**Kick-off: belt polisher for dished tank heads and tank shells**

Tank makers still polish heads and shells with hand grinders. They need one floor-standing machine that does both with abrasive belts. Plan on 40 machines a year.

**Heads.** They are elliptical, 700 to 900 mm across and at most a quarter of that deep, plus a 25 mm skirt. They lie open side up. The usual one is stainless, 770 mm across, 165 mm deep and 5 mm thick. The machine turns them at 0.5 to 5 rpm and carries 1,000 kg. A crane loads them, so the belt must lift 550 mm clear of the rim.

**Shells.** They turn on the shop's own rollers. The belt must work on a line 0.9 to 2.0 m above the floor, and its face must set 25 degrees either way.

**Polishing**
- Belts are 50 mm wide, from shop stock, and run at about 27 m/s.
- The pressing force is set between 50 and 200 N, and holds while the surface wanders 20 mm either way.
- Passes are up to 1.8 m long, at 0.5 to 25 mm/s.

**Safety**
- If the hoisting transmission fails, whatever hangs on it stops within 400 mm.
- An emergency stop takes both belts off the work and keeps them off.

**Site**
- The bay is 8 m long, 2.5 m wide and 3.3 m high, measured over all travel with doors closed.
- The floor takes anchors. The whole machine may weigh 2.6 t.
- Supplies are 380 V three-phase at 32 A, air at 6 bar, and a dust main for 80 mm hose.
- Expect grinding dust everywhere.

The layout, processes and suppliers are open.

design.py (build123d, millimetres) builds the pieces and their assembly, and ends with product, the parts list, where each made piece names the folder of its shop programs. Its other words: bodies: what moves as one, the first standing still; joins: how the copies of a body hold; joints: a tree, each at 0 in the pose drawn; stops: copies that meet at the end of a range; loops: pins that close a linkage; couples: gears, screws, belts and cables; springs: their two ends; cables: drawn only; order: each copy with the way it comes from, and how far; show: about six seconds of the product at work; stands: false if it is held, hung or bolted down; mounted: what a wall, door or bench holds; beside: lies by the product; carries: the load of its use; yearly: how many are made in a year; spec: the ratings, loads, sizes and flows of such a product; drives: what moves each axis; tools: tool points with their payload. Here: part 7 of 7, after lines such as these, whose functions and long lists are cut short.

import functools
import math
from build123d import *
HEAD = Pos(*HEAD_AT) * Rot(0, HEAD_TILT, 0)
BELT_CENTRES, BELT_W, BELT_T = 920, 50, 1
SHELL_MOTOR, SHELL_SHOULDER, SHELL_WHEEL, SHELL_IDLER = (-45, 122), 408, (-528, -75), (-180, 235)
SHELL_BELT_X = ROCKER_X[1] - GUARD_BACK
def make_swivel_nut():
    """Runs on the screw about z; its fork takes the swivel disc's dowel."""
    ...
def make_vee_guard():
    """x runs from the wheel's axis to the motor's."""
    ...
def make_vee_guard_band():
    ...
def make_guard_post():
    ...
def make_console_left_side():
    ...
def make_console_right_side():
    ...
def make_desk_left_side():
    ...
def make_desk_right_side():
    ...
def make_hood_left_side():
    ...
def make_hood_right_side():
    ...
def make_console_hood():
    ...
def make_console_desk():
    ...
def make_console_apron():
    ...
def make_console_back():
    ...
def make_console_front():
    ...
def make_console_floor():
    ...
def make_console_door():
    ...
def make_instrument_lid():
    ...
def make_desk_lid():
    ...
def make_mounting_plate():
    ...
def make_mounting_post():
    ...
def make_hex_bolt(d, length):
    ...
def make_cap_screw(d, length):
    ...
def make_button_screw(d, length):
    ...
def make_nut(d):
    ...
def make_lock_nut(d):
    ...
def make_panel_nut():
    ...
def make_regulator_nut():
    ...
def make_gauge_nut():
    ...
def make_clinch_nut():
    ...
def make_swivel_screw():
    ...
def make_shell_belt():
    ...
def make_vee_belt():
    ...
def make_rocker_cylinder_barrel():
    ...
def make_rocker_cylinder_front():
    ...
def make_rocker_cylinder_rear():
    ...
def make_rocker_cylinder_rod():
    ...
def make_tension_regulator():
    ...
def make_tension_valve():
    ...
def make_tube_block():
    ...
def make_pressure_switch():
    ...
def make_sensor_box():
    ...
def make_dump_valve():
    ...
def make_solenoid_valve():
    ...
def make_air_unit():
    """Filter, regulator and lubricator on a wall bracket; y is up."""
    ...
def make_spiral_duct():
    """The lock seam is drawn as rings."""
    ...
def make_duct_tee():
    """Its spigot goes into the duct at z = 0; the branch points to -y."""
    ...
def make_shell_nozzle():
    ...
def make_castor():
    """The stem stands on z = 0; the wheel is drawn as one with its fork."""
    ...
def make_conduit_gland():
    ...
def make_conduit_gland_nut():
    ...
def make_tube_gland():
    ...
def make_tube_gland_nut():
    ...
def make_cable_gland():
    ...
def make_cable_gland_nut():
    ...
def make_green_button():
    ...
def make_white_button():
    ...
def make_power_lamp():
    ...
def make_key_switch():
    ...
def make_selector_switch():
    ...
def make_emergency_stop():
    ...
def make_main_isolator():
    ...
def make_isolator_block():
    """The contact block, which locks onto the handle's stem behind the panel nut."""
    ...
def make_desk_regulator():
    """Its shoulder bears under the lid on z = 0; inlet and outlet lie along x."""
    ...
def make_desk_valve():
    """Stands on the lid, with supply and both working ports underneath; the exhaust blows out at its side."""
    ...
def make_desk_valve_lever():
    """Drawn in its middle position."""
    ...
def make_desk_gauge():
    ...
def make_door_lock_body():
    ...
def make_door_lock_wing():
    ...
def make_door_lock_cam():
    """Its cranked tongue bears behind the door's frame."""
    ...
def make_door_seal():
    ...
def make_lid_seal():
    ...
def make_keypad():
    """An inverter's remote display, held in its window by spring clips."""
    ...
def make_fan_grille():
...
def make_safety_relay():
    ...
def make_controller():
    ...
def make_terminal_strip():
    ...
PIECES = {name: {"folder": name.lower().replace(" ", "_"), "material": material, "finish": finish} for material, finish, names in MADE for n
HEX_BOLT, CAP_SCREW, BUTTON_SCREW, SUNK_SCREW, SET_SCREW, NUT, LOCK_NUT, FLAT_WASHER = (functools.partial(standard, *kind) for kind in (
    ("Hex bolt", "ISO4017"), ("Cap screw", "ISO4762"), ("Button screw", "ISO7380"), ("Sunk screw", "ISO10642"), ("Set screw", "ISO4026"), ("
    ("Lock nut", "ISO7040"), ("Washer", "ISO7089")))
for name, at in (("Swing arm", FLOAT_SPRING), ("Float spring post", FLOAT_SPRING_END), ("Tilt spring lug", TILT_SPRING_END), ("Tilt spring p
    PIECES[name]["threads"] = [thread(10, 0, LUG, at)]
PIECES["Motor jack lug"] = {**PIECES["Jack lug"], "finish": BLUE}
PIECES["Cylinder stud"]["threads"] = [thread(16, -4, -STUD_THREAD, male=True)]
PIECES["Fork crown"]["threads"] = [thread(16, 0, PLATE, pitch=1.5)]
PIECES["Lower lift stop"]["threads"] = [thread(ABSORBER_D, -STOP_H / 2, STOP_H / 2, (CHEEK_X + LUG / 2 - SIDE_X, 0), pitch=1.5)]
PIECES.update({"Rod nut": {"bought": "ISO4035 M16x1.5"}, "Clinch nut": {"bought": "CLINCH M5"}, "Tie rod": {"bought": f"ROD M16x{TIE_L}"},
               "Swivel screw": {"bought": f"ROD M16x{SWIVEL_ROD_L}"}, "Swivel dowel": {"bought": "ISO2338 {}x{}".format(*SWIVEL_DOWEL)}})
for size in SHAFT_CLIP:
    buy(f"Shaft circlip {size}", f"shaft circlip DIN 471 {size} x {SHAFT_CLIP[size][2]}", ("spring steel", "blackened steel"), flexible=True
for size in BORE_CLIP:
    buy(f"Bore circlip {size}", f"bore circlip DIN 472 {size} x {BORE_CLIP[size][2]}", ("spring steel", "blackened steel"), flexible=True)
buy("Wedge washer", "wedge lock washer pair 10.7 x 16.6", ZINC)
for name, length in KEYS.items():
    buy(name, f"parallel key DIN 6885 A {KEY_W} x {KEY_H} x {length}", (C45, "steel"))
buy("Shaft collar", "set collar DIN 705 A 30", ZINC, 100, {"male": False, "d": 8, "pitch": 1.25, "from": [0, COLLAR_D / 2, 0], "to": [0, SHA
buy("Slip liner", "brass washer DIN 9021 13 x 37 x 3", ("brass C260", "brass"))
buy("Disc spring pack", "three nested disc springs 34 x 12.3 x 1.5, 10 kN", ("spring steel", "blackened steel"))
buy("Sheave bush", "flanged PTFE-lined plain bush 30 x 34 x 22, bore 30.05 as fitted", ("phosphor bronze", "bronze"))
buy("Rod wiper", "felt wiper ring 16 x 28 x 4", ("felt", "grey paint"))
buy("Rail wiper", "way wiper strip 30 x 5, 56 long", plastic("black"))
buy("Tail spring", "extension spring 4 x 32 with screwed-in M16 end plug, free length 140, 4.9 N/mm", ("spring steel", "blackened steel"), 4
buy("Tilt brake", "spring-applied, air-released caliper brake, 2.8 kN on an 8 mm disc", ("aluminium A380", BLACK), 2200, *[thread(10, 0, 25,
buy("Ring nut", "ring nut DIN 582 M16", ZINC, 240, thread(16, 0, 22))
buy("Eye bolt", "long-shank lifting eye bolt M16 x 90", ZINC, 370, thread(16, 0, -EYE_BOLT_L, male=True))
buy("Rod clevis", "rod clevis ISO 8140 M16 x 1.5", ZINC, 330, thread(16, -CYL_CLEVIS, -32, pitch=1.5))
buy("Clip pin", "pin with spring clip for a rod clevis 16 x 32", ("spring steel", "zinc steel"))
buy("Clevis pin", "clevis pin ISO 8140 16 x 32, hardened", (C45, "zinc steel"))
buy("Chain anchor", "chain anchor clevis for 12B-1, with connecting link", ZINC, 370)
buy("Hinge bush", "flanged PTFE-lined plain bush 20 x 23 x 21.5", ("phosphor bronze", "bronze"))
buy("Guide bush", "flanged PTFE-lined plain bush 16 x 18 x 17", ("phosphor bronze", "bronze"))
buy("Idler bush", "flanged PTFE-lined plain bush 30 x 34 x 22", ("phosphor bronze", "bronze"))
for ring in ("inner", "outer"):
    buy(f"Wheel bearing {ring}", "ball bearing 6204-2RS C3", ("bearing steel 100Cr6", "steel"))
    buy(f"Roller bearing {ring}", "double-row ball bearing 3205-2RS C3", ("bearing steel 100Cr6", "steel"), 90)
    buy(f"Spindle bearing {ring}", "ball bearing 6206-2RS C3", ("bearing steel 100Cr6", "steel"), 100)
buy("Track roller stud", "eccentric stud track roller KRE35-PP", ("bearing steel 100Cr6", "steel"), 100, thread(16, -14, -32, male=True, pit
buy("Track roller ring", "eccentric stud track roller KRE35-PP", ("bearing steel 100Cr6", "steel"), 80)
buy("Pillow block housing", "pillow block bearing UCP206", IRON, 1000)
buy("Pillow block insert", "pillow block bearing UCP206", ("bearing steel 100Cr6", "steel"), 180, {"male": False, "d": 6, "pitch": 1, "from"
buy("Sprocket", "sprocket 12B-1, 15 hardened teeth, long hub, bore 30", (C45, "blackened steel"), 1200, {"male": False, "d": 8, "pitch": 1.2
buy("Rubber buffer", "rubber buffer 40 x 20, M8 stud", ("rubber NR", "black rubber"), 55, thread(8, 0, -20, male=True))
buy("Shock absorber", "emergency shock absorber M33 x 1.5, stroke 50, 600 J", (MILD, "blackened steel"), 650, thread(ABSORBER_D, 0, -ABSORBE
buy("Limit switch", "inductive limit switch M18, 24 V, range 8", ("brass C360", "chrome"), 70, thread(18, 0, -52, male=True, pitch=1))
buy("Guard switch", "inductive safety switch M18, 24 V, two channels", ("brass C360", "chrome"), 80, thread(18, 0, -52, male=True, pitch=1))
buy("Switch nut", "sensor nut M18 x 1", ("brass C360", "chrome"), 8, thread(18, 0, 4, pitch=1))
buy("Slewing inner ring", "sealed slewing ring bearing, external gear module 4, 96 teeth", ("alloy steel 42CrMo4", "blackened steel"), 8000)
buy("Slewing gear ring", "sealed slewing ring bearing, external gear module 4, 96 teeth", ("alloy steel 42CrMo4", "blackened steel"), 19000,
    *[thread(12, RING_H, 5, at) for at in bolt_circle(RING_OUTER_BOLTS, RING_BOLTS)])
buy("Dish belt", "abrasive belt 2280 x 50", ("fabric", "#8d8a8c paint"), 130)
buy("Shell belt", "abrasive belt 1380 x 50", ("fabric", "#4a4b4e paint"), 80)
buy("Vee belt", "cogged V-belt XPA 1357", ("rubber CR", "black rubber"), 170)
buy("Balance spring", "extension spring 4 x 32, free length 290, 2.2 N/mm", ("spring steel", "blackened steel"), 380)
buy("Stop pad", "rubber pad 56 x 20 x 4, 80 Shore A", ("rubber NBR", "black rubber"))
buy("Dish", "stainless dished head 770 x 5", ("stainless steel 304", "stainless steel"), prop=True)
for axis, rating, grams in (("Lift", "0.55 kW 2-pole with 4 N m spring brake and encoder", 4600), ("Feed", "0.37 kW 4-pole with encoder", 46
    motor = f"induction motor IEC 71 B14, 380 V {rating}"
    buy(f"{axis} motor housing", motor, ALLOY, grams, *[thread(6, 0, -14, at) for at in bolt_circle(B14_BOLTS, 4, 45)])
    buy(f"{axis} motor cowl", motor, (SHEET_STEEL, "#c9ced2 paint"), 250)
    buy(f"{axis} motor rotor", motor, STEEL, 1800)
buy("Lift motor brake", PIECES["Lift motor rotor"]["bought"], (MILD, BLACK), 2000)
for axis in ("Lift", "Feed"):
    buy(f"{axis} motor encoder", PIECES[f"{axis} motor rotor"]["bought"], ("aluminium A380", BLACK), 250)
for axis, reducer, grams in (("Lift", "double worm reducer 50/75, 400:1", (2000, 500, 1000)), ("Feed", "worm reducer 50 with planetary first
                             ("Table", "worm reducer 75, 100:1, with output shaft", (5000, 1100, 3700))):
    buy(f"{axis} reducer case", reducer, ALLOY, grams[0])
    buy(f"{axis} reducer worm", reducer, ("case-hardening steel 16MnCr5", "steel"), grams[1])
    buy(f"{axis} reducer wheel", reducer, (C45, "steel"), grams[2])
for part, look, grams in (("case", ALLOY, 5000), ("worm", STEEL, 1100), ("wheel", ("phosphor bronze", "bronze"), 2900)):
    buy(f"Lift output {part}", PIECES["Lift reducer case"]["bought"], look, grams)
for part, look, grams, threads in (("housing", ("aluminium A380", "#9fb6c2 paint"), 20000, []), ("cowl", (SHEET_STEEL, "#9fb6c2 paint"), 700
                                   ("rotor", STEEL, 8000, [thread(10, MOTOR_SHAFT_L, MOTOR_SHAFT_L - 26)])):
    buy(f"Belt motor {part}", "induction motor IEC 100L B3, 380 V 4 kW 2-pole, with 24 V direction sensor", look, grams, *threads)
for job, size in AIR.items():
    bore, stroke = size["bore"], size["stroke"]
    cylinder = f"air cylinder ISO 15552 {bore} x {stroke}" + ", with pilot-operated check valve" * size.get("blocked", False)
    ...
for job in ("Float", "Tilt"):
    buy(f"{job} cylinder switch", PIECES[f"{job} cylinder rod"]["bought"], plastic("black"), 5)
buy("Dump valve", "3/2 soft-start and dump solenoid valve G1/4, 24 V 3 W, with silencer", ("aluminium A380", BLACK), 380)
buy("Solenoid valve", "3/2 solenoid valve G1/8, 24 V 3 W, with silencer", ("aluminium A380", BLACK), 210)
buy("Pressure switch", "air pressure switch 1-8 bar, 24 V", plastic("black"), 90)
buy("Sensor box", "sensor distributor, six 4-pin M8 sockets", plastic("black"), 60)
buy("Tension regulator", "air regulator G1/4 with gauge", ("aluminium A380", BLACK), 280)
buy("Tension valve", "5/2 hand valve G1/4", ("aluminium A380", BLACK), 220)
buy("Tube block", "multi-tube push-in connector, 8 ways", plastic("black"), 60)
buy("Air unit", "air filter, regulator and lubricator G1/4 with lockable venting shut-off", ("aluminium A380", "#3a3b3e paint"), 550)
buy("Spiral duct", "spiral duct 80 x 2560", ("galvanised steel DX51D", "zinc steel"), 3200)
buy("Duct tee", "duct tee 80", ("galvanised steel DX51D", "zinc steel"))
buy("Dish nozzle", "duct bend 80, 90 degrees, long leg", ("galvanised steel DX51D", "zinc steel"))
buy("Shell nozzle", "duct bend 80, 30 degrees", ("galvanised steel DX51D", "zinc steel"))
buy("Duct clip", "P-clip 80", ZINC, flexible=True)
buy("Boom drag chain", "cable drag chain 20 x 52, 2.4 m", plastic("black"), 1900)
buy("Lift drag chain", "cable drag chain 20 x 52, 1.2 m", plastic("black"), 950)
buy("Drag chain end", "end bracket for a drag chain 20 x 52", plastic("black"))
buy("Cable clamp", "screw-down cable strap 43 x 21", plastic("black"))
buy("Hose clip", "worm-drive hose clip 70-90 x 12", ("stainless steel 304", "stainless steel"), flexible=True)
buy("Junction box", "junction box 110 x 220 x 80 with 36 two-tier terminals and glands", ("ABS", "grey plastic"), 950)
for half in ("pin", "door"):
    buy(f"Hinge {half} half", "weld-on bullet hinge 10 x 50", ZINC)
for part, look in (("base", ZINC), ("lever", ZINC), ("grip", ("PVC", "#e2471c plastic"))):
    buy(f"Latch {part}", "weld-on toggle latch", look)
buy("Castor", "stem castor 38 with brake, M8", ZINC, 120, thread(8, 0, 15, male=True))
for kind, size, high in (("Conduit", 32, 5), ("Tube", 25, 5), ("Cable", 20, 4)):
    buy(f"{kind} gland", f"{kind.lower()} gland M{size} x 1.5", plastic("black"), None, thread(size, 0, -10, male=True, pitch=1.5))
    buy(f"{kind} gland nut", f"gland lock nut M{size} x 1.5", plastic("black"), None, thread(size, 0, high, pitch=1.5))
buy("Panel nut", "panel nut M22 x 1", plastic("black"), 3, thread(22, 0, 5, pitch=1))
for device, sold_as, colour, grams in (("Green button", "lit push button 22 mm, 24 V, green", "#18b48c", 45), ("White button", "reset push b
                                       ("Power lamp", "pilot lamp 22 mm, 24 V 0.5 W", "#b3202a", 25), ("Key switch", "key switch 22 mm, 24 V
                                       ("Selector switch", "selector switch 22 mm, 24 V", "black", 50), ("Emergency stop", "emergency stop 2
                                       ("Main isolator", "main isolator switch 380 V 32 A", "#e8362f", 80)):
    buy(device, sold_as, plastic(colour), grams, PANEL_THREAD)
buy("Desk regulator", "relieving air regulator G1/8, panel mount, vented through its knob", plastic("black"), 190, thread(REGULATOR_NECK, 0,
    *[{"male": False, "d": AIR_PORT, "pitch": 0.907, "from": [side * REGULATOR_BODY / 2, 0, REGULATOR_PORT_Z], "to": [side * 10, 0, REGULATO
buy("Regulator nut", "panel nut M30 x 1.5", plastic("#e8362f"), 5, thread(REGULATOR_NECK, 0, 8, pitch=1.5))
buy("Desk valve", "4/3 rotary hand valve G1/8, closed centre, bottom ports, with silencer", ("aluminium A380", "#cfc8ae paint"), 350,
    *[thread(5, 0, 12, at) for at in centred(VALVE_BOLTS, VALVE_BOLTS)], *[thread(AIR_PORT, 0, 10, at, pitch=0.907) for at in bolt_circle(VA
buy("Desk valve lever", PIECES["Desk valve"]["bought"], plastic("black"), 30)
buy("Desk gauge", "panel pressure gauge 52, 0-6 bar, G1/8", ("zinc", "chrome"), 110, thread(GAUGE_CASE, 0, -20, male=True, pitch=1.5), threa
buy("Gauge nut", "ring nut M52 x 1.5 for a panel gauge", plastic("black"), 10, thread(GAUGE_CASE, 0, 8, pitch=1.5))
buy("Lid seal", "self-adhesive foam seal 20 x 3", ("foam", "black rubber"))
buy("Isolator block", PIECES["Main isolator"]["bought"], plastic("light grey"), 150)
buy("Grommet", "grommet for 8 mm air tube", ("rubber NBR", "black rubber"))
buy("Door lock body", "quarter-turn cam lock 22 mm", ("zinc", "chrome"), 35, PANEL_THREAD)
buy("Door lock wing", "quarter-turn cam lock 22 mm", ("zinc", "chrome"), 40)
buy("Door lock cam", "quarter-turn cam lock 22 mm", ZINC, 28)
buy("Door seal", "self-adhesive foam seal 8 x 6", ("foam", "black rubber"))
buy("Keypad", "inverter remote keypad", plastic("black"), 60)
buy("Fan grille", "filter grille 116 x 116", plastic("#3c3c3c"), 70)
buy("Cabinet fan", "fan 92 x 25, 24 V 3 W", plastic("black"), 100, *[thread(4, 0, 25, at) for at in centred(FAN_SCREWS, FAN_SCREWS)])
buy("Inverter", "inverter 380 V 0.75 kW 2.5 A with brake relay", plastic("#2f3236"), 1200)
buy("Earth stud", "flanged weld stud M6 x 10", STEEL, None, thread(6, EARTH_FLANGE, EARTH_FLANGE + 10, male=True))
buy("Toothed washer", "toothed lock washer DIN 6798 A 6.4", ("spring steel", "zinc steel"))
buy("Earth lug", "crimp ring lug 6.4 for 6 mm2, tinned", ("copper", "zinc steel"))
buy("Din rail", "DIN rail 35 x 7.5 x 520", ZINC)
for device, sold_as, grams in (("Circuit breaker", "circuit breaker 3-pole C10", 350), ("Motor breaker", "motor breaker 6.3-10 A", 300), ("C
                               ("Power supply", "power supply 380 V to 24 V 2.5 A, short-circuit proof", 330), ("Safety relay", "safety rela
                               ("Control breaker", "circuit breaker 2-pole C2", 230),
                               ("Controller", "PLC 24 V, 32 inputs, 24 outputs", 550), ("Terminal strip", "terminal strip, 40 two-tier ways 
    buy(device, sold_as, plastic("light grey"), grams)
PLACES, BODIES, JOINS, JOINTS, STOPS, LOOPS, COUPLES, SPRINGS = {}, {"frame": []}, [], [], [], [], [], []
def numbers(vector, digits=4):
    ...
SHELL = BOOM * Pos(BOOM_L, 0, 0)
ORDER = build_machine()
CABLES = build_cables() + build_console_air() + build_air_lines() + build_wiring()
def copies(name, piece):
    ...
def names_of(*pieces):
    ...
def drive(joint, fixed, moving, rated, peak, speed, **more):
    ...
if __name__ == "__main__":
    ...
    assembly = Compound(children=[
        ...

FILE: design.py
        *copies("Vee belt", make_vee_belt()),  # Vee belt
        *copies("Vee guard", make_vee_guard()),  # Vee guard
        *copies("Vee guard band", make_vee_guard_band()),  # Vee guard band
        *copies("Guard post", make_guard_post()),  # Guard post
        *copies("Cap screw M8x80", make_cap_screw(8, 80)),  # Cap screw M8x80
        *copies("Shell belt", make_shell_belt()),  # Shell belt
        *copies("Rocker cylinder barrel", make_rocker_cylinder_barrel()),  # Rocker cylinder barrel
        *copies("Rocker cylinder front", make_rocker_cylinder_front()),  # Rocker cylinder front
        *copies("Rocker cylinder rear", make_rocker_cylinder_rear()),  # Rocker cylinder rear
        *copies("Rocker cylinder rod", make_rocker_cylinder_rod()),  # Rocker cylinder rod
        *copies("Shell nozzle", make_shell_nozzle()),  # Shell nozzle
        *copies("Hex bolt M12x30", make_hex_bolt(12, 30)),  # Hex bolt M12x30
        *copies("Swivel nut", make_swivel_nut()),  # Swivel nut
        *copies("Swivel screw", make_swivel_screw()),  # Swivel screw
        *copies("Spiral duct", make_spiral_duct()),  # Spiral duct
        *copies("Duct tee", make_duct_tee()),  # Duct tee
        *copies("Tension regulator", make_tension_regulator()),  # Tension regulator
        *copies("Tension valve", make_tension_valve()),  # Tension valve
        *copies("Tube block", make_tube_block()),  # Tube block
        *copies("Pressure switch", make_pressure_switch()),  # Pressure switch
        *copies("Sensor box", make_sensor_box()),  # Sensor box
        *copies("Console floor", make_console_floor()),  # Console floor
        *copies("Console left side", make_console_left_side()),  # Console left side
        *copies("Console back", make_console_back()),  # Console back
        *copies("Desk left side", make_desk_left_side()),  # Desk left side
        *copies("Hood left side", make_hood_left_side()),  # Hood left side
        *copies("Mounting post", make_mounting_post()),  # Mounting post
        *copies("Console hood", make_console_hood()),  # Console hood
        *copies("Console front", make_console_front()),  # Console front
        *copies("Console desk", make_console_desk()),  # Console desk
        *copies("Console apron", make_console_apron()),  # Console apron
        *copies("Console right side", make_console_right_side()),  # Console right side
        *copies("Desk right side", make_desk_right_side()),  # Desk right side
        *copies("Hood right side", make_hood_right_side()),  # Hood right side
        *copies("Castor", make_castor()),  # Castor
        *copies("Lock nut M8", make_lock_nut(8)),  # Lock nut M8
        *copies("Clinch nut", make_clinch_nut()),  # Clinch nut
        *copies("Conduit gland", make_conduit_gland()),  # Conduit gland
        *copies("Conduit gland nut", make_conduit_gland_nut()),  # Conduit gland nut
        *copies("Tube gland", make_tube_gland()),  # Tube gland
        *copies("Tube gland nut", make_tube_gland_nut()),  # Tube gland nut
        *copies("Cable gland", make_cable_gland()),  # Cable gland
        *copies("Cable gland nut", make_cable_gland_nut()),  # Cable gland nut
        *copies("Mounting plate", make_mounting_plate()),  # Mounting plate
        *copies("Inverter", make_inverter()),  # Inverter
        *copies("Din rail", make_din_rail()),  # Din rail
        *copies("Button screw M6x8", make_button_screw(6, 8)),  # Button screw M6x8
        *copies("Circuit breaker", make_circuit_breaker()),  # Circuit breaker
        *copies("Motor breaker", make_motor_breaker()),  # Motor breaker
        *copies("Contactor", make_contactor()),  # Contactor
        *copies("Power supply", make_power_supply()),  # Power supply
        *copies("Safety relay", make_safety_relay()),  # Safety relay
        *copies("Terminal strip", make_terminal_strip()),  # Terminal strip
        *copies("Controller", make_controller()),  # Controller
        *copies("Control breaker", make_control_breaker()),  # Control breaker
        *copies("Cabinet fan", make_cabinet_fan()),  # Cabinet fan
        *copies("Fan grille", make_fan_grille()),  # Fan grille
        *copies("Button screw M4x20", make_button_screw(4, 20)),  # Button screw M4x20
        *copies("Nut M4", make_nut(4)),  # Nut M4
        *copies("Dump valve", make_dump_valve()),  # Dump valve
        *copies("Solenoid valve", make_solenoid_valve()),  # Solenoid valve
        *copies("Air unit", make_air_unit()),  # Air unit
        *copies("Main isolator", make_main_isolator()),  # Main isolator
        *copies("Panel nut", make_panel_nut()),  # Panel nut
        *copies("Isolator block", make_isolator_block()),  # Isolator block
        *copies("Console door", make_console_door()),  # Console door
        *copies("Door seal", make_door_seal()),  # Door seal
        *copies("Door lock body", make_door_lock_body()),  # Door lock body
        *copies("Door lock wing", make_door_lock_wing()),  # Door lock wing
        *copies("Door lock cam", make_door_lock_cam()),  # Door lock cam
        *copies("Instrument lid", make_instrument_lid()),  # Instrument lid
        *copies("Desk lid", make_desk_lid()),  # Desk lid
        *copies("Lid seal", make_lid_seal()),  # Lid seal
        *copies("Keypad", make_keypad()),  # Keypad
        *copies("White button", make_white_button()),  # White button
        *copies("Key switch", make_key_switch()),  # Key switch
        *copies("Green button", make_green_button()),  # Green button
        *copies("Power lamp", make_power_lamp()),  # Power lamp
        *copies("Emergency stop", make_emergency_stop()),  # Emergency stop
        *copies("Selector switch", make_selector_switch()),  # Selector switch
        *copies("Desk valve", make_desk_valve()),  # Desk valve
        *copies("Desk valve lever", make_desk_valve_lever()),  # Desk valve lever
        *copies("Desk regulator", make_desk_regulator()),  # Desk regulator
        *copies("Regulator nut", make_regulator_nut()),  # Regulator nut
        *copies("Desk gauge", make_desk_gauge()),  # Desk gauge
        *copies("Gauge nut", make_gauge_nut()),  # Gauge nut
    ])

product = {
    "name": "Column-and-boom polisher for dished heads",
    "yearly": 40,
    "pieces": PIECES,
    "bodies": BODIES,
    "joins": JOINS,
    "joints": JOINTS,
    "stops": STOPS,
    "loops": LOOPS,
    "couples": COUPLES,
    "springs": SPRINGS,
    "drives": [
        drive("lift", "Lift motor housing-1", "Lift motor rotor-1", 5000, 6000, 33, brake=True),  # 230 and 275 N m on a 46 mm sprocket; the motor's limit is 1.95 N m x 400 x 0.35
        drive("feed", "Feed motor housing-1", "Feed motor rotor-1", 1800, 2700, 25),  # 55 N m at the reducer, on a 30 mm pinion; 51 Hz, and by its encoder down to 0.5 mm/s
        drive("table", "Table motor housing-1", "Table motor rotor-1", 700, 1050, 30),  # 2.5 N m x 100 x 0.55 x 96 / 18
        drive("float", "Float cylinder barrel-1", "Float cylinder rod-1", 610, 610, 10),  # bore 63 pulls 1,680 N at 6 bar, on 363 mm or more
        drive("tilt", "Tilt cylinder barrel-1", "Tilt cylinder rod-1", 385, 385, 10, brake=True),  # 1,680 N on 231 mm as drawn; 189 mm at -32 degrees, where the load is least
        drive("rocker", "Rocker cylinder barrel-1", "Rocker cylinder rod-1", 250, 250, 10),  # bore 50 pulls 990 N, on 254 mm or more
        drive("dish tension", "Tension cylinder barrel-1", "Tension cylinder rod-1", 780, 1170, 50),  # at 4 bar and at 6 bar; belt and grinding force take 610 N
        drive("shell tension", "Tension cylinder barrel-2", "Tension cylinder rod-2", 780, 1170, 50),
        drive("dish spindle", "Belt motor housing-1", "Belt motor rotor-1", 13, 29, 17400),  # 4 kW at 2,900 rpm; belt 27 m/s
        drive("shell motor", "Belt motor housing-2", "Belt motor rotor-2", 13, 29, 17400),
    ],
    "tools": [{"on": "Wheel tyre-1", "at": numbers((HEAD * Pos(0, 0, -BELT_CENTRES)).position), "payload_kg": 20},  # 200 N of grinding force
              {"on": "Shell wheel tyre-1", "at": numbers((SHELL * Pos(SHELL_BELT_X, *SHELL_WHEEL)).position), "payload_kg": 20}],
    "carries": [{"on": names_of("Stop post"), "newtons": 9810}],
    # Supplies
    #   380 V 3-phase, 21 A: mains cable 4 x 4 mm2, 32 A isolator, then contactors 1 and 2 in series, which the safety relay holds in.
    #   Earth: a core in every mains cable, to both junction boxes and each motor; own leads to mounting plate, console, door, column, carriage, boom and table frame.
    #   24 V, 2.5 A: power supply behind a C2 breaker, ahead of the contactors, for PLC, safety relay, sensors, lamps and fan (3 W).
    #     The PLC's outputs to contactor coils and solenoids take their 24 V through the safety relay.
    #   Air, 6 bar: lockable air unit, dump valve, then three regulators and hand valves (float, tilt, rocker) and a line to both tension valves; all exhausts blow outside.
    #     Solenoids 1 and 3 pass the set working pressure to float and rocker; at rest they pass the full supply, which lifts that head off. The gauge shows the float's setting.
    #     Solenoid 2 feeds the tilt's valve and frees its brake, only while the tilt button is held.
    # Loads and inputs
    #   A C10 breaker feeds the three inverters and the brake.
    #   Lift motor, 1.4 A: inverter 1 (2.5 A); its brake: contactor 5; conduit 1, mast box, cable 7 x 1.5 mm2 up the column.
    #   Feed motor, 1.1 A: inverter 2; conduit 1, mast box, lift drag chain, saddle box, cable 4 x 1.5 mm2.
    #     Inverters 1 and 2 limit these motors to 1.95 and 0.9 N m, the peaks that their reducers bear, and trip on a stall.
    #   Lift and feed encoders: to their inverters, which pass the positions to the PLC. It homes on the upper and the rear limit switch, leads the wheel along
    #     the dish's column side, where the head floats freely, and keeps it above the table's arms.
    #   Table motor, 1.8 A: inverter 3; floor cable 4 x 1.5 mm2, with a screened triple for the table's parking switch.
    #   Belt motors, 7.8 A each: motor breakers 1 and 2, contactors 3 and 4; conduit 2, both drag chains, cables 4 x 2.5 mm2 along the boom.
    #     Contactor 6, interlocked with 3, reverses the dish belt for knuckle and skirt, so that its drag holds the dish down on the stops.
    #     The dish motor's direction sensor is a PLC input; the wheel is let in there only while it shows that direction.
    #   Five limit switches, two cylinder switches, three pressure switches: PLC inputs. No belt runs below 5 bar of supply, or with its tension valve open.
    #   Green buttons, key and selectors: PLC inputs. Keypads: one to each inverter.
    #   Emergency stop and guard switch: two channels each to the safety relay. At once contactors and solenoids drop, both brakes fall in and both heads lift off;
    #     10 s later, with the belts at rest, the dump valve vents all cylinders' lines, and the check valves keep the heads up.
    #     The relay closes again only on the white reset button, in series with the mirror contacts of contactors 1 and 2. It tells the PLC of the stop,
    #     which clears every run command, so each drive needs its own start button again.
    "cables": CABLES,
    "order": ORDER,

    "show": [
        {"move": {"feed": -375, "lift": 90, "tilt": -13, "table": 40, "dish spindle": 720}, "seconds": 0.8},
        {"move": {"lift": -6, "table": 80, "dish spindle": 1440}, "seconds": 0.4, "steady": True},
        {"move": {"feed": -197, "lift": 14, "table": 180, "dish spindle": 3240}, "seconds": 1, "steady": True},
        {"move": {"feed": -100, "lift": 50, "table": 250, "dish spindle": 4500}, "seconds": 0.7, "steady": True},
        {"move": {"feed": -59, "lift": 81, "table": 300, "dish spindle": 5400}, "seconds": 0.5, "steady": True},
        {"move": {"lift": 600, "float": 5, "table": 360, "dish spindle": 6120}, "seconds": 1},
        {"move": {"feed": 700, "lift": 300, "tilt": -25, "rocker": 4, "shell motor": 1440}, "seconds": 1},
        {"move": {"feed": 0, "lift": 250, "tilt": 0, "float": 0, "rocker": 0, "shell motor": 2880}, "seconds": 1},
        {"move": {"lift": 0}, "seconds": 0.4},
    ],
    "stands": False,
    "mounted": names_of("Base long channel", "Base short channel", "Frame channel"),  # the base is anchored; the turntable only stands on the floor
    "beside": names_of("Castor"),  # the console stands by itself on braked castors, tied only by its cables
    "spec": {"volts": 380, "watts": 9900, "grams": 2295000},
}
